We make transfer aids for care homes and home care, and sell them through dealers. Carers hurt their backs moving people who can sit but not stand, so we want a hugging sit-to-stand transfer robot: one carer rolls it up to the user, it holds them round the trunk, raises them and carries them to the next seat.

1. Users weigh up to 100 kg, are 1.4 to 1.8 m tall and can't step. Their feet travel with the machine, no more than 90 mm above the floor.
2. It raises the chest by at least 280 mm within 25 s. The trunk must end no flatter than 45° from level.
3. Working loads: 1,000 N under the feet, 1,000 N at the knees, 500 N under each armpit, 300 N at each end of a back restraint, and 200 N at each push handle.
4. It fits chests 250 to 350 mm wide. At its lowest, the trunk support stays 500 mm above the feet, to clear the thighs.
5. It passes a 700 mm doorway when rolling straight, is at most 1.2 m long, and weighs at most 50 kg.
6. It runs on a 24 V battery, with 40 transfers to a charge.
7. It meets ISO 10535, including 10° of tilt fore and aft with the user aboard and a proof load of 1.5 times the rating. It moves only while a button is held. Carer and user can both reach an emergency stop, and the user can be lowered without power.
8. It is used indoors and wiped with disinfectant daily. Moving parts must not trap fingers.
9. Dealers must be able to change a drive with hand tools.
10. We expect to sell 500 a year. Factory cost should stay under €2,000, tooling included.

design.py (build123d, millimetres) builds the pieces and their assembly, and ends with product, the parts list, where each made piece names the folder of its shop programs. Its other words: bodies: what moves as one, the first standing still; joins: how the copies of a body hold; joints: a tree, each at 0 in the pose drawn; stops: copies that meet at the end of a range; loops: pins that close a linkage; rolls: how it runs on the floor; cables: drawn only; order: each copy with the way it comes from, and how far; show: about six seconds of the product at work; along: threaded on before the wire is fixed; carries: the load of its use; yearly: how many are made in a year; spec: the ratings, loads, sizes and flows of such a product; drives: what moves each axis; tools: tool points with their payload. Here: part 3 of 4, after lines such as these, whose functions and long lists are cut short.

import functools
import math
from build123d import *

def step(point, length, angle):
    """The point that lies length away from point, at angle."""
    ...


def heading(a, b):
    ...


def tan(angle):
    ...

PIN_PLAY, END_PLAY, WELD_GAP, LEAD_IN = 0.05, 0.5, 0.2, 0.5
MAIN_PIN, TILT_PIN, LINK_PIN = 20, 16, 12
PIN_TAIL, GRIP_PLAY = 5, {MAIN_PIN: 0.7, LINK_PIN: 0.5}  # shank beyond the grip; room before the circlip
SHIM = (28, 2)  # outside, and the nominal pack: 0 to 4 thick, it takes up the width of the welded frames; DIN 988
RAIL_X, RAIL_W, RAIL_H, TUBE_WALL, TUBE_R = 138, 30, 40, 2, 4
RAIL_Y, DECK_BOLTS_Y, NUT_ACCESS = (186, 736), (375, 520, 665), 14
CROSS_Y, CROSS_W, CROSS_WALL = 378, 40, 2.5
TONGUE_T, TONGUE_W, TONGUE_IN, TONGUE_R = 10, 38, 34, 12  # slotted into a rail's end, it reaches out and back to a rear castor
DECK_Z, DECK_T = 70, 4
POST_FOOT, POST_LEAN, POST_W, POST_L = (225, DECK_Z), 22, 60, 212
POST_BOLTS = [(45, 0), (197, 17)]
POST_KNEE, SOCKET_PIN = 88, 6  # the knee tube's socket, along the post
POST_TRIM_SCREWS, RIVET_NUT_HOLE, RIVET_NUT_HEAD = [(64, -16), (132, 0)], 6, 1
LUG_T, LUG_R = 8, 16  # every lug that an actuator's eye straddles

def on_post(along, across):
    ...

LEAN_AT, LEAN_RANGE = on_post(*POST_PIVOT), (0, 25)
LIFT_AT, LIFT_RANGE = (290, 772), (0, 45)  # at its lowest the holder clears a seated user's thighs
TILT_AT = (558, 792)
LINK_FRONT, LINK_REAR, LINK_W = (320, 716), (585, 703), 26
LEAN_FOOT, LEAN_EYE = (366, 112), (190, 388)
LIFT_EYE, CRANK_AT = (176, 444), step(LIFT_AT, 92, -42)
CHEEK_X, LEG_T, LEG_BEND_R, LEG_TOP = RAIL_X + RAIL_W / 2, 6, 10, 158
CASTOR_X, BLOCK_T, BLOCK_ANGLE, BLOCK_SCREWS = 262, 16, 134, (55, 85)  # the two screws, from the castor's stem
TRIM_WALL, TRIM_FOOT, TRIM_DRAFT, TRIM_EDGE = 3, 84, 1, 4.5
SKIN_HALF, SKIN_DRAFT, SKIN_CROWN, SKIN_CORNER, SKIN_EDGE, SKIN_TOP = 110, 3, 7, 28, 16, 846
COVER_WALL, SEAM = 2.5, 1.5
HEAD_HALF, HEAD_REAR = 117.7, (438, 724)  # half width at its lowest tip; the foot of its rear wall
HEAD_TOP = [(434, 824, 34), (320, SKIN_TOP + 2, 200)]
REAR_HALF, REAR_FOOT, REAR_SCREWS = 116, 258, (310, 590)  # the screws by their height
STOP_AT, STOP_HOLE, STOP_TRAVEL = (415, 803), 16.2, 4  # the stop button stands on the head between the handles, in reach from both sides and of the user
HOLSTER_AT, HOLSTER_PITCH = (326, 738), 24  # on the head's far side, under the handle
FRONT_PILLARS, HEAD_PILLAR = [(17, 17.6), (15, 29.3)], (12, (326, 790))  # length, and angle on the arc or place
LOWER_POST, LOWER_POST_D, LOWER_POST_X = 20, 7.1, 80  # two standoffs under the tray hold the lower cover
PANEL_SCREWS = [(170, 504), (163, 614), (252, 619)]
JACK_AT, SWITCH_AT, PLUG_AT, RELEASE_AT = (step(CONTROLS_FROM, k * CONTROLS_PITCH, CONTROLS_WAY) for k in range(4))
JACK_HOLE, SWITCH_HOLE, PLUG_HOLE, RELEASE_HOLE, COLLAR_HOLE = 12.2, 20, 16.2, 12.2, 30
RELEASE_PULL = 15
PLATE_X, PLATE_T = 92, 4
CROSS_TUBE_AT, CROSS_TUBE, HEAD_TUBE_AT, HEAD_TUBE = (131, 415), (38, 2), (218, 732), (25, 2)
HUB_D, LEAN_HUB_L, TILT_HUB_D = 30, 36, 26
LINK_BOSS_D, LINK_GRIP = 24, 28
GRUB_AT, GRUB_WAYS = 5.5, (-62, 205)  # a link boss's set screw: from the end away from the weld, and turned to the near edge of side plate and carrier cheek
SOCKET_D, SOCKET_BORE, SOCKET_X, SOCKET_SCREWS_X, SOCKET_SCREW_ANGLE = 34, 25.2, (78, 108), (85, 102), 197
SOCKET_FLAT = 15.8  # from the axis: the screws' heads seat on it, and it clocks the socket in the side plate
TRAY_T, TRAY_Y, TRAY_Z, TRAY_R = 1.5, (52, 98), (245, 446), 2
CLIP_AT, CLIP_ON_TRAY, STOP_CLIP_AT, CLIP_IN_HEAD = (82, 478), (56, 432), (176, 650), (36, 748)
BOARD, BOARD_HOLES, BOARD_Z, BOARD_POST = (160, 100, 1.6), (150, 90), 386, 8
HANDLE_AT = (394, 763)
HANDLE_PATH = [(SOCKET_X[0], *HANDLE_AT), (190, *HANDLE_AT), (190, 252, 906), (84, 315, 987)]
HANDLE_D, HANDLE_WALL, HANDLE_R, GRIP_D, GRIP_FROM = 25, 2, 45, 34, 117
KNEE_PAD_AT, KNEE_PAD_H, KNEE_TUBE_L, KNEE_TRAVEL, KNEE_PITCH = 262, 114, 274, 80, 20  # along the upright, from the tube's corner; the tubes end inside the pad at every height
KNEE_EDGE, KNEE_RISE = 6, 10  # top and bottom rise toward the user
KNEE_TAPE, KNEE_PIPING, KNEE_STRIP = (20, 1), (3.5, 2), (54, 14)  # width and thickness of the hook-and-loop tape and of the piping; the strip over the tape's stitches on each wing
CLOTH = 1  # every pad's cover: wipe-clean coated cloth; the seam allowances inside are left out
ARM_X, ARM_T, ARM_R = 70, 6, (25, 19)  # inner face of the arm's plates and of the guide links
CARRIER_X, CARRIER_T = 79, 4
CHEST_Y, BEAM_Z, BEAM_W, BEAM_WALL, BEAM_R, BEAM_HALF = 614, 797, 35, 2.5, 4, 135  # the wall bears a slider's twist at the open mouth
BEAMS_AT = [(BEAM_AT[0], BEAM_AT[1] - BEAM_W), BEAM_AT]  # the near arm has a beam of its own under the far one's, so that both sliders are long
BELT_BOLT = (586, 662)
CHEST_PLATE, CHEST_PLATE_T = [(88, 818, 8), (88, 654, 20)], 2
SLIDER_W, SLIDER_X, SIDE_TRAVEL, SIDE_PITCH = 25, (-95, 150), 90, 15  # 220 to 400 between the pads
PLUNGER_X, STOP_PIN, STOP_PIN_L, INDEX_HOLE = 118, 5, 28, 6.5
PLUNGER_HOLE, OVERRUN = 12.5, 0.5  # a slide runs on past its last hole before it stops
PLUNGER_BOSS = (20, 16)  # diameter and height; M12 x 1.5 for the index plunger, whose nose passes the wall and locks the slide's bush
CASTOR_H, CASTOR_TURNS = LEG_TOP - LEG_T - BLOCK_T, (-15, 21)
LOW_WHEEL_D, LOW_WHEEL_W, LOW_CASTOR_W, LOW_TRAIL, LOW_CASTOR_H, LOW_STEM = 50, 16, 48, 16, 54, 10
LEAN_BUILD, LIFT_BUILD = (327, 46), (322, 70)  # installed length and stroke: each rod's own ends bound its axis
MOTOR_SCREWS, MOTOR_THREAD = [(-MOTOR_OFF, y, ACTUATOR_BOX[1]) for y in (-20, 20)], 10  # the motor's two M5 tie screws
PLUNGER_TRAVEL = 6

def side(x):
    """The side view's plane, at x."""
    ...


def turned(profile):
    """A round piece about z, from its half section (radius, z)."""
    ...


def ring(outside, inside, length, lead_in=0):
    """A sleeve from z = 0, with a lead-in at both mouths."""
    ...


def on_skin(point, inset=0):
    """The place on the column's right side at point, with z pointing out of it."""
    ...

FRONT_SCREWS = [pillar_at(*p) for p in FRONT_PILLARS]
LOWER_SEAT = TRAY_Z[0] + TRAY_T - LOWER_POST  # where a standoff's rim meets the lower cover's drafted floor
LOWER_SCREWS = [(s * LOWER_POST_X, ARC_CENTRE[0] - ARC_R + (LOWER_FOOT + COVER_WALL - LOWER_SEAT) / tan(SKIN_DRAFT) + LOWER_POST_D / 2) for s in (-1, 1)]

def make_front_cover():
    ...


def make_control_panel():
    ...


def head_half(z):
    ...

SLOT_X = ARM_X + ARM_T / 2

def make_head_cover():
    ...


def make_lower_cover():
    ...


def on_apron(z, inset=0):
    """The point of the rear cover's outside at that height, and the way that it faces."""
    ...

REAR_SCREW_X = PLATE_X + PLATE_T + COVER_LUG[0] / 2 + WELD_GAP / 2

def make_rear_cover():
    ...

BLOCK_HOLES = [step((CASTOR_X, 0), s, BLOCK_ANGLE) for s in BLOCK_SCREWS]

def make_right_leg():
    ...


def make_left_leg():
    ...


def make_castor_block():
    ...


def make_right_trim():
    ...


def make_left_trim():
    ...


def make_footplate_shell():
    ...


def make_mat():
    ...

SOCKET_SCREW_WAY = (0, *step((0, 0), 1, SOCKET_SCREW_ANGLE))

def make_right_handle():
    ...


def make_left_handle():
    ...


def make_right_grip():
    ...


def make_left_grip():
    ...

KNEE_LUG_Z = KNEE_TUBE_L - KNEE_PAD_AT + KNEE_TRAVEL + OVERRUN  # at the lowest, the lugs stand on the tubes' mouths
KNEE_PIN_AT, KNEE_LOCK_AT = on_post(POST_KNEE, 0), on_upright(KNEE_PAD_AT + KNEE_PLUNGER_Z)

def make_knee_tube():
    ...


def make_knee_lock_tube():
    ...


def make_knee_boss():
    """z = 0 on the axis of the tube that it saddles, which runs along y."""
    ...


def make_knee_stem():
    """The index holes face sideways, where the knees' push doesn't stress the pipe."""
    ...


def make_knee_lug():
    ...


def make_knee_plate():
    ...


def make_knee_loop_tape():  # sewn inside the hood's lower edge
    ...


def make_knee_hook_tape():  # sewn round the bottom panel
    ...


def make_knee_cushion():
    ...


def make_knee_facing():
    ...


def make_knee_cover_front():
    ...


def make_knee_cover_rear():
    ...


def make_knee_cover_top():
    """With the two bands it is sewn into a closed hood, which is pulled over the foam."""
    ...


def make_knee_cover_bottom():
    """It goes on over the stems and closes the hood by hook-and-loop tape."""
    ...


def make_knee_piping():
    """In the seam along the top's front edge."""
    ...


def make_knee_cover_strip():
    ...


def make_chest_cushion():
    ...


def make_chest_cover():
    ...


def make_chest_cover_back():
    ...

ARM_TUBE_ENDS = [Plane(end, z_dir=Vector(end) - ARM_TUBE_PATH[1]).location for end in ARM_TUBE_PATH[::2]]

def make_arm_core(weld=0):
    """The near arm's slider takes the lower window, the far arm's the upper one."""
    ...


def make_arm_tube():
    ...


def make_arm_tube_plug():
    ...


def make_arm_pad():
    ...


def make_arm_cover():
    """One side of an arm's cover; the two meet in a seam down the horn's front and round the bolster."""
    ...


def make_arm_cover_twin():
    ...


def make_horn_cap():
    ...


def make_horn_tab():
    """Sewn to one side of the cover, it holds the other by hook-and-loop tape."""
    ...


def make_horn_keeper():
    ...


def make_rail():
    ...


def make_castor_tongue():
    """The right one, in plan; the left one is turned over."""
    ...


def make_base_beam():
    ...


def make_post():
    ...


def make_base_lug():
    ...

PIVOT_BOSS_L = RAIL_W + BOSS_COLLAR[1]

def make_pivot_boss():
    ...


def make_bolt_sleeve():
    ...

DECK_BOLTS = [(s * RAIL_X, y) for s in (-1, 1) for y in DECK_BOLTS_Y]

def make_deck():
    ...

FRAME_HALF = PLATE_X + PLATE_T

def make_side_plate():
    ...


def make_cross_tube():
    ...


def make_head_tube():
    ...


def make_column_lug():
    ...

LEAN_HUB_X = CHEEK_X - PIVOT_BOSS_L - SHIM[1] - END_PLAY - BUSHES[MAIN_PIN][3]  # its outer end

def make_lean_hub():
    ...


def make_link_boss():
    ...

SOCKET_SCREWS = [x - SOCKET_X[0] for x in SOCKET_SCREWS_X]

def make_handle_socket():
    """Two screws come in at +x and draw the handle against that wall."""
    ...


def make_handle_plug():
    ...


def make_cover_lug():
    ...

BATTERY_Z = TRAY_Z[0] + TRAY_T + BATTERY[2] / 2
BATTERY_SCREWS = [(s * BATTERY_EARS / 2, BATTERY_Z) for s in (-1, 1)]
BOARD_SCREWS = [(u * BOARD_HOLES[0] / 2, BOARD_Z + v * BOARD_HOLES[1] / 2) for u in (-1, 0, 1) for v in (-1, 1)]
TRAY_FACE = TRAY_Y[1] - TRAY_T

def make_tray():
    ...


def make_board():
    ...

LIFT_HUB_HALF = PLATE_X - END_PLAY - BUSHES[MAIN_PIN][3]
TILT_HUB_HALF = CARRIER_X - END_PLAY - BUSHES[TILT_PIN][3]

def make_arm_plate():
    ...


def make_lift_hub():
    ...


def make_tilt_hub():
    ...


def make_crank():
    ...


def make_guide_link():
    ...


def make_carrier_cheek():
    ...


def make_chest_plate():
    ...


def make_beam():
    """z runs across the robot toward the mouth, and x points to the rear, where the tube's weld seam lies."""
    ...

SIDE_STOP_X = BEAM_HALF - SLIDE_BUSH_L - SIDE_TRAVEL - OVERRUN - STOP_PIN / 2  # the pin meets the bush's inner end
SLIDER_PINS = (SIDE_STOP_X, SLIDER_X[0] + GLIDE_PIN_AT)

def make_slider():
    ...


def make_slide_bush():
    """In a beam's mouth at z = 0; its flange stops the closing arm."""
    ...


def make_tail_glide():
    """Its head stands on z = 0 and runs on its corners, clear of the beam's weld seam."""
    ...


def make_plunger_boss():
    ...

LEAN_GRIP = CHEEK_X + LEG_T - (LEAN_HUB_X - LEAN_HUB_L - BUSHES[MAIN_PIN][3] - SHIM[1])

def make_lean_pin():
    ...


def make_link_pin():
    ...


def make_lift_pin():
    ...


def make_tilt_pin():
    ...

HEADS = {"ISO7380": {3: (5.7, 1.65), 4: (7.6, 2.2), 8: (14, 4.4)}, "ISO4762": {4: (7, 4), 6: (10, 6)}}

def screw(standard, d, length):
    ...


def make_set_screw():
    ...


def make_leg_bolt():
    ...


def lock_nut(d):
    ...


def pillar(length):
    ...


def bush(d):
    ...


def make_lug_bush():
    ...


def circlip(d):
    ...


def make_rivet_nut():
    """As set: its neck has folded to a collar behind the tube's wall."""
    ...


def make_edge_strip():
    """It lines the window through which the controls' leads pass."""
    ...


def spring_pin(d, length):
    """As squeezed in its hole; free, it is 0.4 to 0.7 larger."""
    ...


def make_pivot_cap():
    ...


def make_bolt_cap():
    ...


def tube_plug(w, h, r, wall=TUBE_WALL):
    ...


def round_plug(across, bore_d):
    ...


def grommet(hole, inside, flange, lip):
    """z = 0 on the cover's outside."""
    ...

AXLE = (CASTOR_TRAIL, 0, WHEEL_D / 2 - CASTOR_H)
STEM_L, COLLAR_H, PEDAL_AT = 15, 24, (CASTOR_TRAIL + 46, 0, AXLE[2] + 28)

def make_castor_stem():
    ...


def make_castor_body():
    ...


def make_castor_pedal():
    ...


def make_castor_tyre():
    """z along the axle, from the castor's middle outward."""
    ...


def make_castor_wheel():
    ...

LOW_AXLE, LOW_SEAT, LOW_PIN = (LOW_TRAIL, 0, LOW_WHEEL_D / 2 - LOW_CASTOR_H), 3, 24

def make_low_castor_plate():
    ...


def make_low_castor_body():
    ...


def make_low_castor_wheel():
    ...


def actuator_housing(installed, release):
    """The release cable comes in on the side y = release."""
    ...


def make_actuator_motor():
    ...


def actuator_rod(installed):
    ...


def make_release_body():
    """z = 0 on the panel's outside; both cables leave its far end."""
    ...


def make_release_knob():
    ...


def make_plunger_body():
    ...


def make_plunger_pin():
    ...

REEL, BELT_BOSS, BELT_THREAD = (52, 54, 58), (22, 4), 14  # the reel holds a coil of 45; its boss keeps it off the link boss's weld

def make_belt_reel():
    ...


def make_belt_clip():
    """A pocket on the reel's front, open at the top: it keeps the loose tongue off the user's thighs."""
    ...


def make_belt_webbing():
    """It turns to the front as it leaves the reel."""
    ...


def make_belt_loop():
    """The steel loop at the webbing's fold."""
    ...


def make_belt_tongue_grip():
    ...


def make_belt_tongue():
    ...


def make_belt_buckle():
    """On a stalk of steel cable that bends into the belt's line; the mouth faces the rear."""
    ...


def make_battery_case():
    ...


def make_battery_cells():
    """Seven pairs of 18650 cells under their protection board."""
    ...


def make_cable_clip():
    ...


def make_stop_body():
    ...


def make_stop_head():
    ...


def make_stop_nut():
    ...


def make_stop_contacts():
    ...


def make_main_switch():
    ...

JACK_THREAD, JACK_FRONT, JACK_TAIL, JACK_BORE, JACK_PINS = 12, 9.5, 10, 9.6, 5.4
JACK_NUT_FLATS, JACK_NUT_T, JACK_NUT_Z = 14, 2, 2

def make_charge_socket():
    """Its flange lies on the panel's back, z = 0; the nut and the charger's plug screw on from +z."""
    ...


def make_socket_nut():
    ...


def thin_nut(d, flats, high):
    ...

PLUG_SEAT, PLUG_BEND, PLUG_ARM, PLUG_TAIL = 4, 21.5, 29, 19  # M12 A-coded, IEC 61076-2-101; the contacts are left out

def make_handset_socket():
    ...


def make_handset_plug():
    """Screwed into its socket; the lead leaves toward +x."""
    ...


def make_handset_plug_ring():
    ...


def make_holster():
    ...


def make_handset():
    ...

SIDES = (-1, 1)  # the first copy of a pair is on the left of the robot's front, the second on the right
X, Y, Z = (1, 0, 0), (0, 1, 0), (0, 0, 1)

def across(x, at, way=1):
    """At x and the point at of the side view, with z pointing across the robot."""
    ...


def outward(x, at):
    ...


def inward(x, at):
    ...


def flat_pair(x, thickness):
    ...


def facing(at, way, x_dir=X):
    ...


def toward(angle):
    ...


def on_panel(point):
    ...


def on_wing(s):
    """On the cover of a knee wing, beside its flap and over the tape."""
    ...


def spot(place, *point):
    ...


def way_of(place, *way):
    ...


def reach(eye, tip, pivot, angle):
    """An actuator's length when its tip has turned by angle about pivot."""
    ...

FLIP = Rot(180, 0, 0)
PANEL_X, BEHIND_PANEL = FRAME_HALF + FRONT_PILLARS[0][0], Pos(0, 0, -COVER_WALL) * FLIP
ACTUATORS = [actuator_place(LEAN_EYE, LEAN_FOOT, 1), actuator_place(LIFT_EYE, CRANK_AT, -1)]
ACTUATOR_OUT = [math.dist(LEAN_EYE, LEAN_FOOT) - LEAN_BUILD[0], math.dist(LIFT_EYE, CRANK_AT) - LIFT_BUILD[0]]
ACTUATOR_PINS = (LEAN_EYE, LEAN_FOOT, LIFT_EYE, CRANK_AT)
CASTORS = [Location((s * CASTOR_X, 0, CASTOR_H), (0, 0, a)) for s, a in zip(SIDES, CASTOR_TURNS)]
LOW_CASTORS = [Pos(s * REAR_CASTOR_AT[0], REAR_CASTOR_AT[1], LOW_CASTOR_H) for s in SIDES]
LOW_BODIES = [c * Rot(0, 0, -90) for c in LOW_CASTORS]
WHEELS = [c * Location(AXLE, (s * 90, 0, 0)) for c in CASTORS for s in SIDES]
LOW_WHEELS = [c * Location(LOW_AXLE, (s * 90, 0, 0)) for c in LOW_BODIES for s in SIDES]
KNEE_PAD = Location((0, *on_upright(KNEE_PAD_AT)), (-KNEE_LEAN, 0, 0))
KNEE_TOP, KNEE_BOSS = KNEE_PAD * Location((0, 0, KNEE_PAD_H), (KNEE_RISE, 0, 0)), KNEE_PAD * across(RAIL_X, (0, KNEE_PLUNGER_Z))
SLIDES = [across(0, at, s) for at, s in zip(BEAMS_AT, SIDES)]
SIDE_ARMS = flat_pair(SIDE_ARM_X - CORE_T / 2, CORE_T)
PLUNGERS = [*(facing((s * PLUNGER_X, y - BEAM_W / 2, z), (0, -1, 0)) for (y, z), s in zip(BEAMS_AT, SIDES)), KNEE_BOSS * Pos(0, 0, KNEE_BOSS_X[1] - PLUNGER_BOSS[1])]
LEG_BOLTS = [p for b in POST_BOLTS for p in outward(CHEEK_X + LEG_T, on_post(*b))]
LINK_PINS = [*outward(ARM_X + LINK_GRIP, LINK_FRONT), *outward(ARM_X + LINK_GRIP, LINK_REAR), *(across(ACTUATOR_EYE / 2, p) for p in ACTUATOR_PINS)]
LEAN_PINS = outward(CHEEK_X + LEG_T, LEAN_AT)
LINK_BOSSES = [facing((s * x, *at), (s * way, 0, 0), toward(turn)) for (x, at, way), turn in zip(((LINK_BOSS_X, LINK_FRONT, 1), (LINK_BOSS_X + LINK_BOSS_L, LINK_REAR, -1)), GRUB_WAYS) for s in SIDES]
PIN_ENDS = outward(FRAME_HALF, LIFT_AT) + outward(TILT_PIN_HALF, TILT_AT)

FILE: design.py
SOCKETS_AT = [facing((s * SOCKET_X[0], *HANDLE_AT), (s, 0, 0), SOCKET_SCREW_WAY) for s in SIDES]
COLLARS = [facing((s * head_half(HANDLE_AT[1]), *HANDLE_AT), (s, 0, tan(SKIN_DRAFT)), Y) for s in SIDES]
TIP_WAY = [b - a for a, b in zip(*HANDLE_PATH[-2:])]
HANDLE_TIPS = [facing((s * HANDLE_PATH[-1][0], *HANDLE_PATH[-1][1:]), (s * TIP_WAY[0], *TIP_WAY[1:]), None) for s in SIDES]
COVER_LUGS = [facing((s * REAR_SCREW_X, *point), toward(way)) for point, way in (on_apron(z, COVER_WALL) for z in REAR_SCREWS) for s in SIDES]
SCREW_SEAT = HEADS["ISO7380"][4][0] / 2 * tan(SKIN_DRAFT)  # a head touches a drafted wall with its rim
COVER_SCREWS = [*(p for at in FRONT_SCREWS for p in outward(on_skin(at).position.X + SCREW_SEAT, at)),
                *(Pos(*p, LOWER_SEAT - COVER_WALL - LOWER_POST_D / 2 * tan(SKIN_DRAFT) - SCREW_SEAT) * FLIP for p in LOWER_SCREWS),
                *outward(head_half(HEAD_PILLAR[1][1]) + SCREW_SEAT, HEAD_PILLAR[1])]
RIVET_NUTS = [p for at in POST_TRIM_SCREWS for p in inward(CHEEK_X - RAIL_W, on_post(*at))]
BOARD_PLACE = facing((0, TRAY_Y[1] - BOARD_POST, BOARD_Z), (0, -1, 0))
BATTERY_PLACE = facing((0, TRAY_FACE, BATTERY_Z), (0, -1, 0))
HEAD_WALL = heading(HEAD_REAR, HEAD_TOP[0])
CLIPS = [*(facing((s * PLATE_X, *CLIP_AT), (-s, 0, 0), toward(70 - s * 90)) for s in SIDES), facing((CLIP_ON_TRAY[0], TRAY_Y[1], CLIP_ON_TRAY[1]), Y, (-1, 0, 0)),
         facing((PLATE_X, *STOP_CLIP_AT), (-1, 0, 0), toward(-45)), facing((CLIP_IN_HEAD[0], *step(step(HEAD_REAR, CLIP_IN_HEAD[1] - HEAD_REAR[1], HEAD_WALL), COVER_WALL, HEAD_WALL + 90)), toward(HEAD_WALL + 90), toward(HEAD_WALL + 180))]
BELT_PLACES = [facing((-CARRIER_X - CARRIER_T, *BELT_BOLT), (-1, 0, 0), (0, -1, 0)), across(CARRIER_X + CARRIER_T, BELT_BOLT)]
STOP, RELEASE, PLUG = Pos(0, *STOP_AT), on_panel(RELEASE_AT), on_panel(PLUG_AT)
HOLSTER = facing((head_half(HOLSTER_AT[1]), *HOLSTER_AT), (1, 0, tan(SKIN_DRAFT)), (-tan(SKIN_DRAFT), 0, 1))

if __name__ == "__main__":
    def copies(piece, places):
        return [place * piece for place in places]

    def one(piece, place=Location()):
        return place * piece

    assembly = Compound(children=[
        # base
        *copies(make_rail(), [facing((s * RAIL_X, RAIL_Y[0], DECK_Z - RAIL_H / 2), Y, (-1, 0, 0)) for s in SIDES]),  # Rail
        one(make_base_beam(), across(0, (CROSS_Y, DECK_Z - CROSS_W / 2))),  # Base beam-1
        one(make_base_lug(), side(-LUG_T / 2).location),  # Base lug-1
        *copies(make_post(), [Location((s * RAIL_X, *POST_FOOT), (POST_LEAN, 0, 0)) for s in SIDES]),  # Post
        *copies(make_pivot_boss(), outward(CHEEK_X - PIVOT_BOSS_L, LEAN_AT)),  # Pivot boss
        *copies(make_bolt_sleeve(), [p for b in POST_BOLTS for p in inward(CHEEK_X, on_post(*b))]),  # Bolt sleeve
        *copies(tube_plug(RAIL_W, RAIL_H, TUBE_R), [facing((s * RAIL_X, RAIL_Y[0], DECK_Z - RAIL_H / 2), (0, -1, 0)) for s in SIDES]),  # Rail plug
        *copies(make_castor_tongue(), [Location((0, 0, LOW_CASTOR_H + TONGUE_T), (0, 180, 0)), Pos(0, 0, LOW_CASTOR_H)]),  # Castor tongue
        one(make_deck(), Pos(0, 0, DECK_Z)),  # Deck-1
        *copies(screw("ISO10642", 5, 16), [Pos(*p, DECK_Z + DECK_T) for p in DECK_BOLTS]),  # Deck screw
        *copies(lock_nut(5), [Pos(*p, DECK_Z - TUBE_WALL) * FLIP for p in DECK_BOLTS]),  # Nut M5
        *copies(make_low_castor_plate(), LOW_CASTORS),  # Rear castor plate
        *copies(make_low_castor_body(), LOW_BODIES),  # Rear castor body
        *copies(make_low_castor_wheel(), LOW_WHEELS),  # Rear castor wheel
        one(make_footplate_shell()),  # Footplate shell-1
        one(make_mat(), Pos(0, 0, DECK_Z + DECK_T)),  # Mat-1
        # legs
        one(make_left_leg()),  # Left leg-1
        one(make_right_leg()),  # Right leg-1
        *copies(make_leg_bolt(), LEG_BOLTS),  # Leg bolt
        *copies(make_bolt_cap(), LEG_BOLTS),  # Bolt cap
        one(make_left_trim()),  # Left trim-1
        one(make_right_trim()),  # Right trim-1
        *copies(make_rivet_nut(), RIVET_NUTS),  # Rivet nut
        *copies(screw("ISO7380", 4, 12), [p * Pos(0, 0, RIVET_NUT_HEAD + TRIM_WALL) for p in RIVET_NUTS]),  # Trim screw
        *copies(make_castor_block(), [Location((s * CASTOR_X, 0, CASTOR_H), (0, 0, 90 + s * (BLOCK_ANGLE - 90))) for s in SIDES]),  # Castor block
        *copies(screw("ISO10642", 5, 16), [Pos(s * x, y, LEG_TOP) for s in SIDES for x, y in BLOCK_HOLES]),  # Block screw
        *copies(make_castor_stem(), CASTORS),  # Castor stem
        *copies(make_castor_body(), CASTORS),  # Castor body
        *copies(make_castor_pedal(), CASTORS),  # Castor pedal
        *copies(make_castor_wheel(), WHEELS),  # Castor wheel
        *copies(make_castor_tyre(), WHEELS),  # Castor tyre
        # knee support
        one(make_knee_tube(), Pos(-RAIL_X, 0, 0)),  # Knee tube-1
        one(make_knee_lock_tube(), Pos(RAIL_X, 0, 0)),  # Knee lock tube-1
        one(make_knee_boss(), KNEE_BOSS),  # Knee boss-1
        *copies(spring_pin(SOCKET_PIN, RAIL_W), outward(CHEEK_X, KNEE_PIN_AT)),  # Socket pin
        one(make_knee_plate(), KNEE_PAD),  # Knee plate-1

        *copies(make_knee_lug(), [KNEE_PAD * Pos(s * RAIL_X, 0, KNEE_LUG_Z) for s in SIDES]),  # Knee lug
        *copies(make_knee_stem(), [KNEE_PAD * Pos(s * RAIL_X, 0, 0) for s in SIDES]),  # Knee stem
        one(make_knee_cushion(), KNEE_PAD),  # Knee cushion-1
        one(make_knee_facing(), KNEE_PAD),  # Knee facing-1
        one(make_knee_cover_front(), KNEE_PAD),  # Knee cover front-1
        one(make_knee_cover_rear(), KNEE_PAD),  # Knee cover rear-1
        one(make_knee_cover_top(), KNEE_TOP),  # Knee cover top-1
        one(make_knee_piping(), KNEE_TOP * Pos(0, 0, CLOTH)),  # Knee piping-1
        *copies(make_knee_cover_strip(), map(on_wing, SIDES)),  # Knee cover strip
        one(make_knee_loop_tape(), KNEE_PAD),  # Knee loop tape-1
        one(make_knee_hook_tape(), KNEE_PAD),  # Knee hook tape-1
        one(make_knee_cover_bottom(), KNEE_PAD * Rot(KNEE_RISE, 0, 0) * Pos(0, 0, -CLOTH)),  # Knee cover bottom-1
        # column
        *copies(make_side_plate(), flat_pair(PLATE_X, PLATE_T)),  # Side plate
        one(make_cross_tube(), across(-FRAME_HALF, CROSS_TUBE_AT)),  # Cross tube-1
        one(make_head_tube(), across(-FRAME_HALF, HEAD_TUBE_AT)),  # Head tube-1
        one(make_column_lug(), side(-LUG_T / 2).location),  # Column lug-1
        one(make_tray()),  # Tray-1
        *copies(make_lean_hub(), inward(LEAN_HUB_X, LEAN_AT)),  # Lean hub
        *copies(make_link_boss(), LINK_BOSSES),  # Link boss
        *copies(make_set_screw(), [p * facing(((LINK_PIN - PIN_PLAY) / 2 + 6, 0, GRUB_AT), X, Y) for p in LINK_BOSSES]),  # Set screw
        *copies(make_handle_socket(), SOCKETS_AT),  # Handle socket
        *copies(make_cover_lug(), COVER_LUGS),  # Cover lug
        *copies(bush(MAIN_PIN), outward(LEAN_HUB_X, LEAN_AT) + inward(LEAN_HUB_X - LEAN_HUB_L, LEAN_AT) + outward(LIFT_HUB_HALF, LIFT_AT)),  # Main bush
        *copies(make_lean_pin(), LEAN_PINS),  # Lean pin
        *copies(make_pivot_cap(), LEAN_PINS),  # Pivot cap
        one(make_lift_pin(), across(0, LIFT_AT)),  # Lift pin-1
        *copies(circlip(MAIN_PIN), [p * Pos(0, 0, -LEAN_GRIP - GRIP_PLAY[MAIN_PIN] - 0.05) * FLIP for p in LEAN_PINS]),  # Main circlip
        *copies(ring(SHIM[0], MAIN_PIN, SHIM[1]), inward(CHEEK_X - PIVOT_BOSS_L, LEAN_AT) + outward(CHEEK_X + LEG_T - LEAN_GRIP, LEAN_AT)),  # Shim ring
        one(actuator_housing(LEAN_BUILD[0], 1), ACTUATORS[0]),  # Lean actuator housing-1
        one(make_actuator_motor(), ACTUATORS[0]),  # Lean actuator motor-1
        one(actuator_rod(LEAN_BUILD[0]), ACTUATORS[0] * Pos(0, 0, ACTUATOR_OUT[0])),  # Lean actuator rod-1
        one(actuator_housing(LIFT_BUILD[0], -1), ACTUATORS[1]),  # Actuator housing-1
        one(make_actuator_motor(), ACTUATORS[1]),  # Actuator motor-1
        one(actuator_rod(LIFT_BUILD[0]), ACTUATORS[1] * Pos(0, 0, ACTUATOR_OUT[1])),  # Actuator rod-1
        *copies(make_lug_bush(), [across(-LUG_T / 2, p) for p in ACTUATOR_PINS]),  # Lug bush
        *copies(make_link_pin(), LINK_PINS),  # Link pin
        *copies(circlip(LINK_PIN), [p * Pos(0, 0, -LINK_GRIP - GRIP_PLAY[LINK_PIN] - 0.05) * FLIP for p in LINK_PINS]),  # Link circlip
        # electrics
        *copies(turned([(2, 2), (3.95, 2), (3.95, 0), (2.7, 0), (2.7, -0.9), (2, -0.9)]), [facing((x, TRAY_Y[1], z), Y) for x, z in BATTERY_SCREWS]),  # Clinch nut
        *copies(ring(4.2, 3, BOARD_POST), [facing((x, TRAY_Y[1], z), (0, -1, 0)) for x, z in BOARD_SCREWS]),  # Board standoff
        *copies(ring(LOWER_POST_D, 4, LOWER_POST), [Pos(*p, TRAY_Z[0] + TRAY_T) * FLIP for p in LOWER_SCREWS]),  # Cover standoff
        one(make_edge_strip(), side(PLATE_X).location),  # Edge strip-1
        one(make_battery_case(), BATTERY_PLACE),  # Battery case-1
        one(make_battery_cells(), BATTERY_PLACE),  # Battery cells-1
        *copies(make_cable_clip(), CLIPS),  # Cable clip
        *copies(screw("ISO4762", 4, 8), [facing((x, TRAY_FACE - 3, z), (0, -1, 0)) for x, z in BATTERY_SCREWS]),  # Battery screw
        one(make_board(), BOARD_PLACE),  # Controller board-1
        *copies(screw("ISO7380", 3, 6), [BOARD_PLACE * Pos(x, z - BOARD_Z, BOARD[2]) for x, z in BOARD_SCREWS]),  # Board screw
        one(make_control_panel(), side(PANEL_X).location),  # Control panel-1
        one(make_release_body(), RELEASE),  # Release body-1
        one(make_release_knob(), RELEASE),  # Release knob-1
        one(thin_nut(12, 18, 6), RELEASE * BEHIND_PANEL),  # Release nut-1
        one(make_stop_body(), STOP),  # Stop button body-1
        one(make_stop_head(), STOP),  # Stop button head-1
        one(make_stop_nut(), STOP),  # Stop button nut-1
        one(make_stop_contacts(), STOP),  # Stop button contacts-1
        one(make_main_switch(), on_panel(SWITCH_AT)),  # Main switch-1
        one(make_charge_socket(), on_panel(JACK_AT) * Pos(0, 0, -COVER_WALL)),  # Charging socket-1
        one(make_socket_nut(), on_panel(JACK_AT) * Pos(0, 0, -JACK_NUT_Z)),  # Socket nut-1
        one(make_handset_socket(), PLUG),  # Handset socket-1
        one(thin_nut(16, 19, 3), PLUG * BEHIND_PANEL),  # Handset socket nut-1
        one(make_handset_plug(), PLUG),  # Handset plug-1
        one(make_handset_plug_ring(), PLUG),  # Handset plug ring-1
        one(make_holster(), HOLSTER),  # Holster-1
        *copies(screw("ISO7380", 4, 12), [HOLSTER * Pos(0, s * HOLSTER_PITCH / 2, 3) for s in SIDES]),  # Holster screw
        *copies(lock_nut(4), [HOLSTER * Pos(0, s * HOLSTER_PITCH / 2, -COVER_WALL) * FLIP for s in SIDES]),  # Nut M4
        one(make_handset(), HOLSTER),  # Handset-1
        # covers and handles
        *copies(pillar(FRONT_PILLARS[0][0]), outward(FRAME_HALF, FRONT_SCREWS[0]) + [across(FRAME_HALF, p) for p in PANEL_SCREWS]),  # Long pillar
        *copies(pillar(FRONT_PILLARS[1][0]), outward(FRAME_HALF, FRONT_SCREWS[1])),  # Middle pillar
        *copies(pillar(HEAD_PILLAR[0]), outward(FRAME_HALF, HEAD_PILLAR[1])),  # Short pillar
        one(make_front_cover()),  # Front cover-1
        one(make_head_cover()),  # Head cover-1
        one(make_lower_cover()),  # Lower cover-1
        one(make_rear_cover()),  # Rear cover-1
        *copies(screw("ISO7380", 4, 8), COVER_SCREWS + [p * Pos(0, 0, COVER_WALL) for p in COVER_LUGS] + [on_panel(p) for p in PANEL_SCREWS]),  # Cover screw
        *copies(grommet(COLLAR_HOLE, HANDLE_D, 42, 3), COLLARS),  # Handle collar
        one(make_left_handle()),  # Left handle-1
        one(make_right_handle()),  # Right handle-1
        one(make_left_grip()),  # Left grip-1
        one(make_right_grip()),  # Right grip-1
        *copies(round_plug(GRIP_D - 2, HANDLE_D - 2 * HANDLE_WALL), HANDLE_TIPS),  # Handle cap
        *copies(make_handle_plug(), SOCKETS_AT),  # Handle plug
        *copies(screw("ISO4762", 6, 16), [p * facing((SOCKET_FLAT, 0, z), X, Y) for z in SOCKET_SCREWS for p in SOCKETS_AT]),  # Handle screw
        # lift arm and guide links
        *copies(make_arm_plate(), flat_pair(ARM_X, ARM_T)),  # Arm plate
        one(make_lift_hub(), across(-LIFT_HUB_HALF, LIFT_AT)),  # Lift hub-1
        one(make_tilt_hub(), across(-TILT_HUB_HALF, TILT_AT)),  # Tilt hub-1
        one(make_crank(), side(-LUG_T / 2).location),  # Crank-1
        *copies(bush(TILT_PIN), outward(TILT_HUB_HALF, TILT_AT)),  # Tilt bush
        *copies(make_guide_link(), [p * Location((*LINK_FRONT, 0), (0, 0, heading(LINK_FRONT, LINK_REAR))) for p in flat_pair(ARM_X, ARM_T)]),  # Guide link
        *copies(bush(LINK_PIN), outward(ARM_X + ARM_T, LINK_FRONT) + outward(ARM_X + ARM_T, LINK_REAR)),  # Link bush
        # chest holder
        *copies(make_carrier_cheek(), flat_pair(CARRIER_X, CARRIER_T)),  # Carrier cheek
        *copies(make_beam(), SLIDES),  # Beam
        *copies(tube_plug(BEAM_W, BEAM_W, BEAM_R, BEAM_WALL), [p * Pos(0, 0, -BEAM_HALF) * FLIP for p in SLIDES]),  # Beam plug
        *copies(make_slide_bush(), [p * Pos(0, 0, BEAM_HALF) for p in SLIDES]),  # Slide bush
        one(make_chest_plate(), facing((0, CHEST_Y + CHEST_PLATE_T, 0), (0, -1, 0))),  # Chest plate-1
        one(make_chest_cushion(), facing((0, CHEST_Y, 0), (0, -1, 0))),  # Chest cushion-1
        one(make_chest_cover(), facing((0, CHEST_Y, 0), (0, -1, 0))),  # Chest cover-1
        one(make_chest_cover_back(), facing((0, CHEST_Y + CHEST_PLATE_T + CLOTH, 0), (0, -1, 0))),  # Chest cover back-1
        one(make_tilt_pin(), across(0, TILT_AT)),  # Tilt pin-1
        *copies(ring(24, 8.4, 2), PIN_ENDS),  # Pin washer
        *copies(screw("ISO7380", 8, 16), [p * Pos(0, 0, 2) for p in PIN_ENDS]),  # Pin screw
        *copies(make_plunger_boss(), PLUNGERS[:2]),  # Plunger boss
        *copies(make_plunger_body(), [p * Pos(0, 0, PLUNGER_BOSS[1]) for p in PLUNGERS]),  # Plunger body
        *copies(make_plunger_pin(), [p * Pos(0, 0, PLUNGER_BOSS[1]) for p in PLUNGERS]),  # Plunger pin
        *copies(make_slider(), SLIDES),  # Slider
        *copies(spring_pin(STOP_PIN, STOP_PIN_L), [p * facing((0, STOP_PIN_L / 2, SIDE_STOP_X), Y) for p in SLIDES]),  # Slider stop pin
        *copies(tube_plug(SLIDER_W, SLIDER_W, TUBE_R - 1), [p * Pos(0, 0, SLIDER_X[1]) for p in SLIDES]),  # Slider plug
        *copies(make_tail_glide(), [p * Pos(0, 0, SLIDER_X[0]) * FLIP for p in SLIDES]),  # Tail glide
        *copies(spring_pin(STOP_PIN, STOP_PIN_L), [p * facing((0, STOP_PIN_L / 2, SLIDER_PINS[1]), Y) for p in SLIDES]),  # Glide pin
        *copies(make_arm_core(), SIDE_ARMS),  # Arm core
        *copies(make_arm_tube(), SIDE_ARMS),  # Arm tube
        *copies(make_arm_tube_plug(), [p * end for end in ARM_TUBE_ENDS for p in SIDE_ARMS]),  # Arm tube plug
        *copies(make_arm_pad(), SIDE_ARMS),  # Arm pad
        *copies(make_arm_cover(), SIDE_ARMS),  # Arm cover
        *copies(make_arm_cover_twin(), SIDE_ARMS),  # Arm cover twin
        *copies(make_horn_cap(), SIDE_ARMS),  # Horn cap
        *copies(make_horn_tab(), SIDE_ARMS),  # Horn tab
        *copies(make_horn_keeper(), SIDE_ARMS),  # Horn keeper
        one(make_belt_reel(), BELT_PLACES[0]),  # Belt reel-1
        one(make_belt_webbing(), BELT_PLACES[0]),  # Belt webbing-1
        one(make_belt_loop(), BELT_PLACES[0]),  # Belt loop-1
        one(make_belt_tongue_grip(), BELT_PLACES[0]),  # Belt tongue grip-1
        one(make_belt_tongue(), BELT_PLACES[0]),  # Belt tongue-1
        one(make_belt_clip(), BELT_PLACES[0]),  # Belt clip-1
        one(make_belt_buckle(), BELT_PLACES[1]),  # Belt buckle-1
        *copies(screw("ISO7380", 8, 16), inward(CARRIER_X, BELT_BOLT)),  # Belt screw
    ])


# ---------------------------------------------------------------- product
def made(name, material, finish, **more):
    return {name: {"folder": name.lower().replace(" ", "_"), "material": material, "finish": finish, **more}}


def bought(name, what, material=None, finish=None, grams=None, **more):
    known = {"material": material, "finish": finish, "grams": grams}
    return {name: {"bought": what, **{k: v for k, v in known.items() if v}, **more}}


def thread(male, d, pitch, start, end):
    return {"male": male, "d": d, "pitch": pitch, "from": list(start), "to": list(end)}


def each(name, *numbers):
    return [f"{name}-{n}" for n in numbers]


def units(n, *parts):
    return [f"{part}-{n}" for part in parts]


def run(name, first, last):
    return each(name, *range(first, last + 1))


def put(names, way=None, travel=None, **more):
    names = [names] if isinstance(names, str) else names
    return {"put": names, **({"from": list(way), "travel": travel} if way else {}), **more}


def group(name, *steps):
    return {"group": name, "steps": list(steps)}


def from_sides(name, first, travel, way=1):
    """The left and the right copy, each from its own side, or from the middle."""
    return [put(f"{name}-{first + k}", (way * s, 0, 0), travel) for k, s in enumerate(SIDES)]


def hinge(name, on, moves, at, axis=X, **more):
    return {"name": name, "type": "hinge", "on": on, "moves": moves, "at": list(at), "axis": list(axis), **more}


def slide(name, on, moves, at, axis, travel, **more):
    return {"name": name, "type": "slide", "on": on, "moves": moves, "at": list(at), "axis": list(axis), "range": list(travel), **more}


STEEL, ALLOY, SHEET_ALLOY, PIN_STEEL, ACETAL = "structural steel S355", "aluminium 6061-T6", "aluminium 5052-H32", "steel C45", "acetal (POM)"
WHITE, FRAME, BLUE, GREY = "#f1f1ee paint", "#d9dad8 paint", "#4f78c4 plastic", "#96969a fabric"
PUSH, ROD_SPEED = (10000, 8000), (5.1, 6.4)  # lean and lift: the same motor and worm on screws of 4 and 5 mm lead
LEAN_ACTUATOR, LIFT_ACTUATOR = (
    f"patient-lift linear actuator 24 V, {push} N, {speed} mm/s, 9 A, installed length {installed}, stroke {stroke}, {way}, self-locking, safety nut, end switches and end stops, Hall sensor, cable release with descent brake"
    for push, speed, (installed, stroke), way in zip(PUSH, ROD_SPEED, (LEAN_BUILD, LIFT_BUILD), ("push and pull", "push only (spline)")))
RELEASE_UNIT = f"twin Bowden release cable with a sprung button-lock pull knob, stroke {RELEASE_PULL}, M12 x 1 panel bush"
CASTOR = "medical twin-wheel castor 125, stem M12 x 15, total-lock pedal, 100 kg"
LOW_CASTOR = f"low-build heavy-duty twin-wheel castor 50, {LOW_CASTOR_H} high, stem M10 x {LOW_STEM}, 100 kg"
PLUNGER = "index plunger M12x1.5, pin 6, travel 6, no rest position"
STOP_BUTTON = f"latching mushroom emergency stop, head 30, hole {STOP_HOLE}, panel 2.5, 2 NC contacts 2 A 30 V"
CHARGE_SOCKET = "GX aviation connector, 12 mm panel socket, 2 pins, 125 V, 5 A"
HANDSET_SOCKET = "M12 A-coded panel socket with nut, 8 poles, IP67, 30 V 2 A"
HANDSET_PLUG = "M12 A-coded angled plug, 8 poles, IP67, 30 V 2 A, moulded on the handset's lead"
TAPE = f"sew-on hook-and-loop tape {KNEE_TAPE[0]} wide, cut to 1490"
PACK = "lithium-ion battery pack 25.2 V 5 Ah, 7S2P, 20 A protection board and thermistor, flanged case"
BELT = "wheelchair belt on an automatic-locking retractor, 1.2 m of 38 mm webbing, with tongue, 2 kN"
LINING = "mild steel strip with sintered bronze and PTFE lining"
KNEE_COVER = [f"Knee cover {panel}" for panel in ("front", "rear", "top", "bottom")]
ARM_COVER = ["Arm cover", "Arm cover twin", "Horn cap", "Horn tab", "Horn keeper"]
BELT_PARTS = units(1, "Belt reel", "Belt webbing", "Belt loop", "Belt tongue grip", "Belt tongue", "Belt clip")
LR, LEFT_RIGHT = ("Left", "Right"), ("left", "right")

pieces = {}
for entry in [
    *(made(n, STEEL, FRAME) for n in ("Rail", "Castor tongue", "Base beam", "Base lug", "Post", "Pivot boss", "Bolt sleeve")),
    *(made(n, STEEL, WHITE) for n in ("Left leg", "Right leg", "Side plate", "Cross tube", "Head tube", "Column lug", "Tray", "Lean hub", "Link boss", "Handle socket", "Cover lug", "Arm plate", "Lift hub", "Tilt hub", "Crank", "Carrier cheek", "Beam", "Chest plate", "Plunger boss")),
    *(made(n, STEEL, "black paint") for n in ("Left handle", "Right handle", "Handle plug")),
    made("Castor block", ALLOY, "black paint"), made("Guide link", ALLOY, WHITE), made("Control panel", SHEET_ALLOY, WHITE),
    *(made(n, STEEL, "satin nickel steel") for n in ("Knee tube", "Knee lock tube", "Knee boss", "Slider", "Arm core", "Arm tube")),
    *(made(n, STEEL, "zinc steel") for n in ("Knee plate", "Knee lug", "Knee stem")),
    *(made(n, PIN_STEEL, "zinc steel") for n in ("Lean pin", "Lift pin", "Tilt pin", "Link pin")),
    made("Deck", ALLOY, "aluminium"),
    *(made(n, "ABS", BLUE) for n in ("Footplate shell", "Left trim", "Right trim", "Head cover", "Lower cover", "Rear cover")),
    made("Front cover", "ABS", "#f4f4f2 plastic"), made("Belt clip", "ABS", "black plastic"),
    *(made(n, ACETAL, "white plastic") for n in ("Slide bush", "Tail glide")),
    made("Mat", "rubber EPDM", "black rubber"),
    *(made(n, "foam", "#d8d2b8 foam") for n in ("Knee cushion", "Knee facing", "Chest cushion", "Arm pad")),
    *(made(n, "fabric", GREY) for n in (*KNEE_COVER, "Knee cover strip", "Chest cover", "Chest cover back", *ARM_COVER)),
    made("Controller board", "FR4", "green"),
    bought("Deck screw", "ISO10642 M5x16"), bought("Block screw", "ISO10642 M5x16", finish="zinc steel"),
    bought("Nut M5", "ISO7040 M5"), bought("Nut M4", "ISO10511 M4"), bought("Leg bolt", "ISO4017 M10x25"),
    bought("Trim screw", "ISO7380 M4x12"), bought("Cover screw", "ISO7380 M4x8"), bought("Holster screw", "ISO7380 M4x12"),
    bought("Battery screw", "ISO4762 M4x8"), bought("Board screw", "ISO7380 M3x6"), bought("Handle screw", "ISO4762 M6x16"),
    bought("Pin screw", "ISO7380 M8x16", finish="zinc steel"), bought("Belt screw", "ISO7380 M8x16"),
    bought("Set screw", "ISO4026 M5x6"), bought("Clinch nut", "CLINCH M4"), bought("Board standoff", f"STANDOFF M3x{BOARD_POST}"),
    bought("Cover standoff", f"STANDOFF M4x{LOWER_POST}"),
    bought("Rivet nut", "blind rivet nut M4, flat head, sheet 0.5-3, steel", "zinc steel", "zinc steel", 1.4, set=True, threads=[thread(False, 4, 0.7, (0, 0, -3.5), (0, 0, -8))]),
    bought("Edge strip", "grommet strip for 4 mm sheet, cut to 316", "rubber", "black rubber", 3, flexible=True),
    bought("Pin washer", "large or penny washer ISO7093 M8, 24 x 2", "steel", "blackened steel", 6),
    *(bought(f"{n} pillar", f"brass hexagon spacer M4 x {length}, male-female, stud 8", "brass", "brass", 5, threads=[thread(True, 4, 0.7, (0, 0, 0), (0, 0, -8)), thread(False, 4, 0.7, (0, 0, length), (0, 0, length - 8))]) for n, length in (("Long", FRONT_PILLARS[0][0]), ("Middle", FRONT_PILLARS[1][0]), ("Short", HEAD_PILLAR[0]))),
    bought("Main bush", "flanged composite bush 20 x 23 x 11.5, flange 30", LINING, "tin-plated steel", 12),
    bought("Tilt bush", "flanged composite bush 16 x 18 x 12, flange 24", LINING, "tin-plated steel", 6.3),
    bought("Link bush", "flanged composite bush 12 x 14 x 7, flange 20", LINING, "tin-plated steel", 3.4),
    bought("Lug bush", "wrapped composite bush 12 x 14 x 8", LINING, "tin-plated steel", 2.5),
    bought("Knee loop tape", TAPE, "nylon fabric", GREY, 9), bought("Knee hook tape", TAPE, "nylon fabric", GREY, 9),
    bought("Knee piping", "upholstery piping 3.5 in coated cloth, cut to 790", "fabric", GREY, 5),
    bought("Shim ring", "shim ring 20 x 28 x 2, steel, DIN 988", "steel strip, cold rolled", "steel", 4.7),
    bought("Main circlip", "shaft circlip DIN 471 20 x 1.2, groove 19 x 1.3", "spring steel", "blackened spring steel", 1.3),
    bought("Link circlip", "shaft circlip DIN 471 12 x 1, groove 11.5 x 1.1", "spring steel", "blackened spring steel", 0.5),
    bought("Socket pin", "slotted spring pin ISO 8752 6 x 30, heavy duty, 26.04 kN", "spring steel", "oiled spring steel", 4),
    *(bought(n, "slotted spring pin ISO 8752 5 x 28, heavy duty, 17.54 kN", "spring steel", "oiled spring steel", 2.6) for n in ("Slider stop pin", "Glide pin")),
    bought("Rail plug", "tube end plug for tube 40 x 30 x 1-2.5", "polyethylene", "grey plastic", 7),
    bought("Slider plug", "tube end plug for tube 25 x 25 x 1-2.5", "polyethylene", "white plastic", 4),
    bought("Beam plug", "tube end plug for tube 35 x 35 x 1-2.5", "polyethylene", "white plastic", 7),
    bought("Arm tube plug", "domed tube end plug for tube 32 x 1.5", "polyethylene", "white plastic", 4),
    bought("Handle cap", "domed tube end plug for tube 25 x 2", "polyethylene", "white plastic", 4),
    bought("Bolt cap", "push-on bolt cap for M10, 16 across flats", "polyethylene", "white plastic", 3),
    bought("Pivot cap", "snap-on dome cap for a 26 mm head", "polyethylene", "white plastic", 7),
    bought("Handle collar", "rubber grommet for a 30 mm hole, 30 x 25, 2.5 mm panel", "rubber", "#c9d2d8 rubber", 5, flexible=True),
    bought("Cable clip", "self-adhesive wire saddle 16 x 12", "pa6", "white plastic", 0.7),
    *(bought(f"{n} grip", "foam grip tube, bore 22, stretched over the 25 mm handle to 34, cut to 380", "foam", "black foam", 30) for n in LR),
    bought("Castor stem", CASTOR, "steel", "#45474d plastic", 190, threads=[thread(True, 12, 1.75, (0, 0, 0), (0, 0, STEM_L))]),
    bought("Castor body", CASTOR, "pa6", "#cfd0cc plastic", 230), bought("Castor pedal", CASTOR, "pa6", "#5d6877 plastic", 40),
    bought("Castor wheel", CASTOR, "pa6", "#cfd0cc plastic", 110), bought("Castor tyre", CASTOR, "polyurethane", "#4a4b4f plastic", 60),
    bought("Rear castor plate", LOW_CASTOR, "steel", "zinc steel", 28, threads=[thread(True, 10, 1.5, (0, 0, 0), (0, 0, LOW_STEM))]),
    bought("Rear castor body", LOW_CASTOR, "zinc", "grey plastic", 60), bought("Rear castor wheel", LOW_CASTOR, "pa6", "#4a4b4f plastic", 28),
    *(part for name, unit in (("Lean actuator", LEAN_ACTUATOR), ("Actuator", LIFT_ACTUATOR)) for part in (
        bought(f"{name} housing", unit, "aluminium and zinc", "aluminium", 950, threads=[thread(False, 5, 0.8, (x, y, z), (x, y, z - MOTOR_THREAD - 2)) for x, y, z in MOTOR_SCREWS]),
        bought(f"{name} motor", unit, "steel", "black paint", 700, threads=[thread(True, 5, 0.8, (x, y, z), (x, y, z - MOTOR_THREAD)) for x, y, z in MOTOR_SCREWS]),
        bought(f"{name} rod", unit, "stainless steel", "chrome", 500))),
    bought("Release body", RELEASE_UNIT, "zinc steel", "zinc steel", 30, threads=[thread(True, 12, 1, (0, 0, -14), (0, 0, -0.5))]), bought("Release knob", RELEASE_UNIT, "steel pin with a pa6 knob", "black plastic", 12),
    bought("Release nut", "ISO4035 M12x1"),
    bought("Plunger body", PLUNGER, "zinc steel", "zinc steel", 16, threads=[thread(True, 12, 1.5, (0, 0, -1), (0, 0, -20))]), bought("Plunger pin", PLUNGER, "steel pin, blackened, with a pa6 knob", "black", 16),
    bought("Belt reel", BELT, "steel and pa6", "black plastic", 260, threads=[thread(False, 8, 1.25, (0, 0, 0), (0, 0, BELT_THREAD))]), bought("Belt webbing", BELT, "polyester webbing", "black fabric", 5),
    bought("Belt tongue grip", BELT, "pa6", "black plastic", 15), bought("Belt tongue", BELT, "steel", "chrome", 12), bought("Belt loop", BELT, "steel", "chrome", 7),
    bought("Belt buckle", "push-button belt buckle on a flexible stalk, M8 mount, 2 kN", "steel and pa6", "black plastic", 160, threads=[thread(False, 8, 1.25, (0, 0, 0), (0, 0, BELT_THREAD))]),
    bought("Battery case", PACK, "ABS V0", "#2a2c30 plastic", 75), bought("Battery cells", PACK, "lithium-ion cells", "#3f8f6a plastic", 660),
    bought("Stop button body", STOP_BUTTON, "pa6", "yellow plastic", 5, threads=[thread(True, 16, 1, (0, 0, -9.5), (0, 0, -0.5))]), bought("Stop button head", STOP_BUTTON, "pa6", "red plastic", 6),
    bought("Stop button nut", STOP_BUTTON, "pa6", "grey plastic", 1.5, threads=[thread(False, 16, 1, (0, 0, -COVER_WALL - 4), (0, 0, -COVER_WALL))]), bought("Stop button contacts", STOP_BUTTON, "pa6", "grey plastic", 5),
    bought("Handset socket", HANDSET_SOCKET, "brass, nickel plated", "nickel", 21, threads=[thread(True, 16, 1.5, (0, 0, -15), (0, 0, 0)), thread(False, 12, 1, (0, 0, -5), (0, 0, PLUG_SEAT))]),
    bought("Handset socket nut", HANDSET_SOCKET, "brass, nickel plated", "nickel", 2.8, threads=[thread(False, 16, 1.5, (0, 0, 0), (0, 0, 3))]),
    bought("Handset plug", HANDSET_PLUG, "pa66", "black plastic", 14), bought("Handset plug ring", HANDSET_PLUG, "zinc, nickel plated", "nickel", 9, threads=[thread(True, 12, 1, (0, 0, -4.5), (0, 0, PLUG_SEAT))]),
    bought("Main switch", "snap-in rocker switch, round, for a 20 mm hole, 6 A", "pa6", "black plastic", 5),
    bought("Charging socket", CHARGE_SOCKET, "zinc alloy, nickel plated", "nickel", 6, threads=[thread(True, JACK_THREAD, 1, (0, 0, 0), (0, 0, JACK_FRONT))]),
    bought("Socket nut", CHARGE_SOCKET, "brass, nickel plated", "nickel", 1, threads=[thread(False, JACK_THREAD, 1, (0, 0, JACK_NUT_Z), (0, 0, JACK_NUT_Z + JACK_NUT_T))]),
    bought("Handset", "hold-to-run handset, four two-pole buttons, 30 V, IP54, with a 2 m coiled lead of 7 cores", "ABS", "light grey plastic", 180), bought("Holster", "handset holster, two M4 screws", "ABS", "light grey plastic", 20),
]:
    pieces.update(entry)

bodies = {
    "base": ["Base beam-1"],
    "column": [*each("Side plate", 1, 2), "Cross tube-1", "Head tube-1", "Column lug-1", "Tray-1", *each("Lean hub", 1, 2), *each("Link boss", 1, 2), *each("Handle socket", 1, 2), *run("Cover lug", 1, 4), *run("Main bush", 1, 4), "Lift pin-1", *each("Pin washer", 1, 2), *each("Pin screw", 1, 2), *each("Set screw", 1, 2),
               *each("Link pin", 1, 2, 5, 7), *each("Link circlip", 1, 2, 5, 7), *each("Lug bush", 1, 3), *each("Clinch nut", 1, 2), *run("Board standoff", 1, 6), "Battery case-1", "Battery cells-1", *run("Cable clip", 1, 5), *each("Battery screw", 1, 2), "Controller board-1", *run("Board screw", 1, 6),
               "Control panel-1", "Release body-1", "Release nut-1", "Stop button body-1", "Stop button nut-1", "Stop button contacts-1", "Main switch-1", "Charging socket-1", "Socket nut-1", *units(1, "Handset socket", "Handset socket nut", "Handset plug", "Handset plug ring"), "Holster-1", *each("Holster screw", 1, 2), *each("Nut M4", 1, 2), "Handset-1",
               *run("Long pillar", 1, 5), *each("Middle pillar", 1, 2), *each("Short pillar", 1, 2), *each("Cover standoff", 1, 2), "Edge strip-1", "Front cover-1", "Head cover-1", "Lower cover-1", "Rear cover-1", *run("Cover screw", 1, 15),
               *each("Handle collar", 1, 2), *(f"{n} {part}-1" for n in LR for part in ("handle", "grip")), *each("Handle cap", 1, 2), *each("Handle plug", 1, 2), *run("Handle screw", 1, 4)],
    "lift arm": [*each("Arm plate", 1, 2), "Lift hub-1", "Tilt hub-1", "Crank-1", *each("Main bush", 5, 6), *each("Tilt bush", 1, 2), "Lug bush-4", "Link pin-8", "Link circlip-8"],
    "chest holder": [*each("Carrier cheek", 1, 2), *each("Beam", 1, 2), *each("Beam plug", 1, 2), *each("Slide bush", 1, 2), "Chest plate-1", *units(1, "Chest cushion", "Chest cover", "Chest cover back"),
                     "Tilt pin-1", *each("Pin washer", 3, 4), *each("Pin screw", 3, 4), *each("Set screw", 3, 4), *each("Link boss", 3, 4), *each("Link pin", 3, 4), *each("Link circlip", 3, 4),
                     *each("Plunger boss", 1, 2), *each("Plunger body", 1, 2), *BELT_PARTS, "Belt buckle-1", *each("Belt screw", 1, 2)],
    "knee pad": [*units(1, "Knee plate", "Knee cushion", "Knee facing", *KNEE_COVER, "Knee piping", "Knee loop tape", "Knee hook tape"), *each("Knee lug", 1, 2), *each("Knee stem", 1, 2), *each("Knee cover strip", 1, 2)],
    "knee plunger": ["Plunger pin-3"],
    "stop button": ["Stop button head-1"],
    "release": ["Release knob-1"],
}
ACTUATOR_PARTS = [units(1, *(f"{name} {part}" for part in ("housing", "motor", "rod"))) for name in ("Lean actuator", "Actuator")]
KNEE_RANGE, SIDE_RANGE = (-KNEE_TRAVEL - OVERRUN, 0), (-OVERRUN, SIDE_TRAVEL + OVERRUN)
joints = [
    hinge("lean", "base", "column", (0, *LEAN_AT), range=LEAN_RANGE),
    hinge("lift", "column", "lift arm", (0, *LIFT_AT), range=LIFT_RANGE),
    hinge("chest tilt", "lift arm", "chest holder", (0, *TILT_AT)),
    slide("knee plunger", "base", "knee plunger", spot(PLUNGERS[2], 0, 0, 0), way_of(PLUNGERS[2], *Z), (0, PLUNGER_TRAVEL), holds_by=["Plunger pin-3", "Plunger body-3"]),
    slide("knee height", "base", "knee pad", spot(KNEE_PAD, RAIL_X, 0, 0), way_of(KNEE_PAD, *Z), KNEE_RANGE, after={"knee plunger": PLUNGER_TRAVEL}, holds_by=["Plunger pin-3", "Knee stem-2"], comes_out=True),  # the pad is drawn out of its tubes to change the cover
    slide("stop button", "column", "stop button", spot(STOP, 0, 0, 0), way_of(STOP, 0, 0, -1), (0, STOP_TRAVEL), holds_by=["Stop button head-1", "Stop button body-1"]),
    slide("release", "column", "release", spot(RELEASE, 0, 0, 0), X, (0, RELEASE_PULL), holds_by=["Release knob-1", "Release body-1"]),
]
loops, stops = [], [{"joint": "knee height", "at": KNEE_RANGE[0], "between": ["Knee lug-2", "Knee lock tube-1"]}]
for k, (axis, end_body, eye, tip) in enumerate([("lean", "base", LEAN_EYE, LEAN_FOOT), ("lift", "lift arm", LIFT_EYE, CRANK_AT)]):
    bodies[f"{axis} actuator"], bodies[f"{axis} rod"] = ACTUATOR_PARTS[k][:2], ACTUATOR_PARTS[k][2:]
    joints += [hinge(f"{axis} actuator swing", "column", f"{axis} actuator", (0, *eye)),
               slide(f"{axis} stroke", f"{axis} actuator", f"{axis} rod", (0, *tip), way_of(ACTUATORS[k], *Z), [reach(eye, tip, *turn) - math.dist(eye, tip) for turn in ([(LEAN_AT, -a) for a in LEAN_RANGE], [(LIFT_AT, a) for a in LIFT_RANGE])[k]])]
    loops.append({"between": [f"{axis} rod", end_body], "at": [0, *tip], "axis": X})
for k, (s, name) in enumerate(zip(SIDES, LEFT_RIGHT)):
    n, castor, low = k + 1, CASTORS[k], LOW_BODIES[k]
    bodies.update({
        f"{name} link": [f"Guide link-{n}", *each("Link bush", n, n + 2)],
        f"{name} arm": [*units(n, "Slider", "Slider stop pin", "Slider plug", "Tail glide", "Glide pin", "Arm core", "Arm tube", "Arm pad", *ARM_COVER), *each("Arm tube plug", n, n + 2)],
        f"{name} plunger": [f"Plunger pin-{n}"],
        f"{name} castor": [f"Castor body-{n}"], f"{name} pedal": [f"Castor pedal-{n}"], f"{name} rear castor": [f"Rear castor body-{n}"],
    })
    joints += [
        hinge(f"{name} link", "column", f"{name} link", (s * SLOT_X, *LINK_FRONT)),
        slide(f"{name} plunger", "chest holder", f"{name} plunger", spot(PLUNGERS[k], 0, 0, 0), way_of(PLUNGERS[k], *Z), (0, PLUNGER_TRAVEL), holds_by=[f"Plunger pin-{n}", f"Plunger body-{n}"]),
        slide(f"{name} arm", "chest holder", f"{name} arm", (s * PLUNGER_X, *BEAMS_AT[k]), (s, 0, 0), SIDE_RANGE, after={f"{name} plunger": PLUNGER_TRAVEL}, holds_by=[f"Plunger pin-{n}", f"Slider-{n}"]),
        hinge(f"{name} swivel", "base", f"{name} castor", spot(castor, 0, 0, 0), Z),
        hinge(f"{name} pedal", f"{name} castor", f"{name} pedal", spot(castor, *PEDAL_AT), way_of(castor, *Y), range=(0, 15), holds_by=[f"Castor pedal-{n}", f"Castor body-{n}"]),
        hinge(f"{name} rear swivel", "base", f"{name} rear castor", spot(low, 0, 0, 0), Z),
    ]
    for j, twin in enumerate("ab"):
        w = 2 * k + j
        bodies[f"{name} wheel {twin}"], bodies[f"{name} rear wheel {twin}"] = [f"Castor wheel-{w + 1}", f"Castor tyre-{w + 1}"], [f"Rear castor wheel-{w + 1}"]
        joints += [hinge(f"{name} wheel {twin}", f"{name} castor", f"{name} wheel {twin}", spot(castor, *AXLE), way_of(castor, *Y)),
                   hinge(f"{name} rear wheel {twin}", f"{name} rear castor", f"{name} rear wheel {twin}", spot(low, *LOW_AXLE), way_of(low, *Y))]
    loops.append({"between": [f"{name} link", "chest holder"], "at": [s * SLOT_X, *LINK_REAR], "axis": X})
    stops += [{"joint": f"{name} arm", "at": at, "between": units(n, part, "Slide bush")} for at, part in zip(SIDE_RANGE, ("Arm core", "Slider stop pin"))]

# MIG welds, made before the powder coat or the plating and dressed flush on the posts' sides and under the deck. The reamed seats and the threads
# beside them are cut afterwards, and masked; a link boss is tapped beforehand, away from its weld. A handle socket's bead stops short of its flat;
# a slider is welded on its core's outer face only, and a knee stem on top of its lug. The rails' sawn rear mouths are brushed when the seams are dressed.
# Screws, castor stems and plungers that have no lock nut are set with medium threadlocker; those that bear on ABS have a nylon patch.
welds = [("Base lug-1", "Base beam-1"), ("Column lug-1", "Cross tube-1"), ("Crank-1", "Lift hub-1"), ("Knee boss-1", "Knee lock tube-1")]
seams = [("Chest cover-1", "Chest cover back-1"), *(units(1, band, part) for band in KNEE_COVER[:2] for part in ("Knee cover top", "Knee loop tape")), units(1, *KNEE_COVER[:2]),
         ("Knee piping-1", "Knee cover top-1"), ("Knee hook tape-1", "Knee cover bottom-1"), *((strip, "Knee cover front-1") for strip in each("Knee cover strip", 1, 2))]
presses = [*((post, "Tray-1") for post in run("Board standoff", 1, 6) + each("Cover standoff", 1, 2)), *zip(run("Lug bush", 1, 4), ("Column lug-1", "Base lug-1", "Column lug-1", "Crank-1"))]
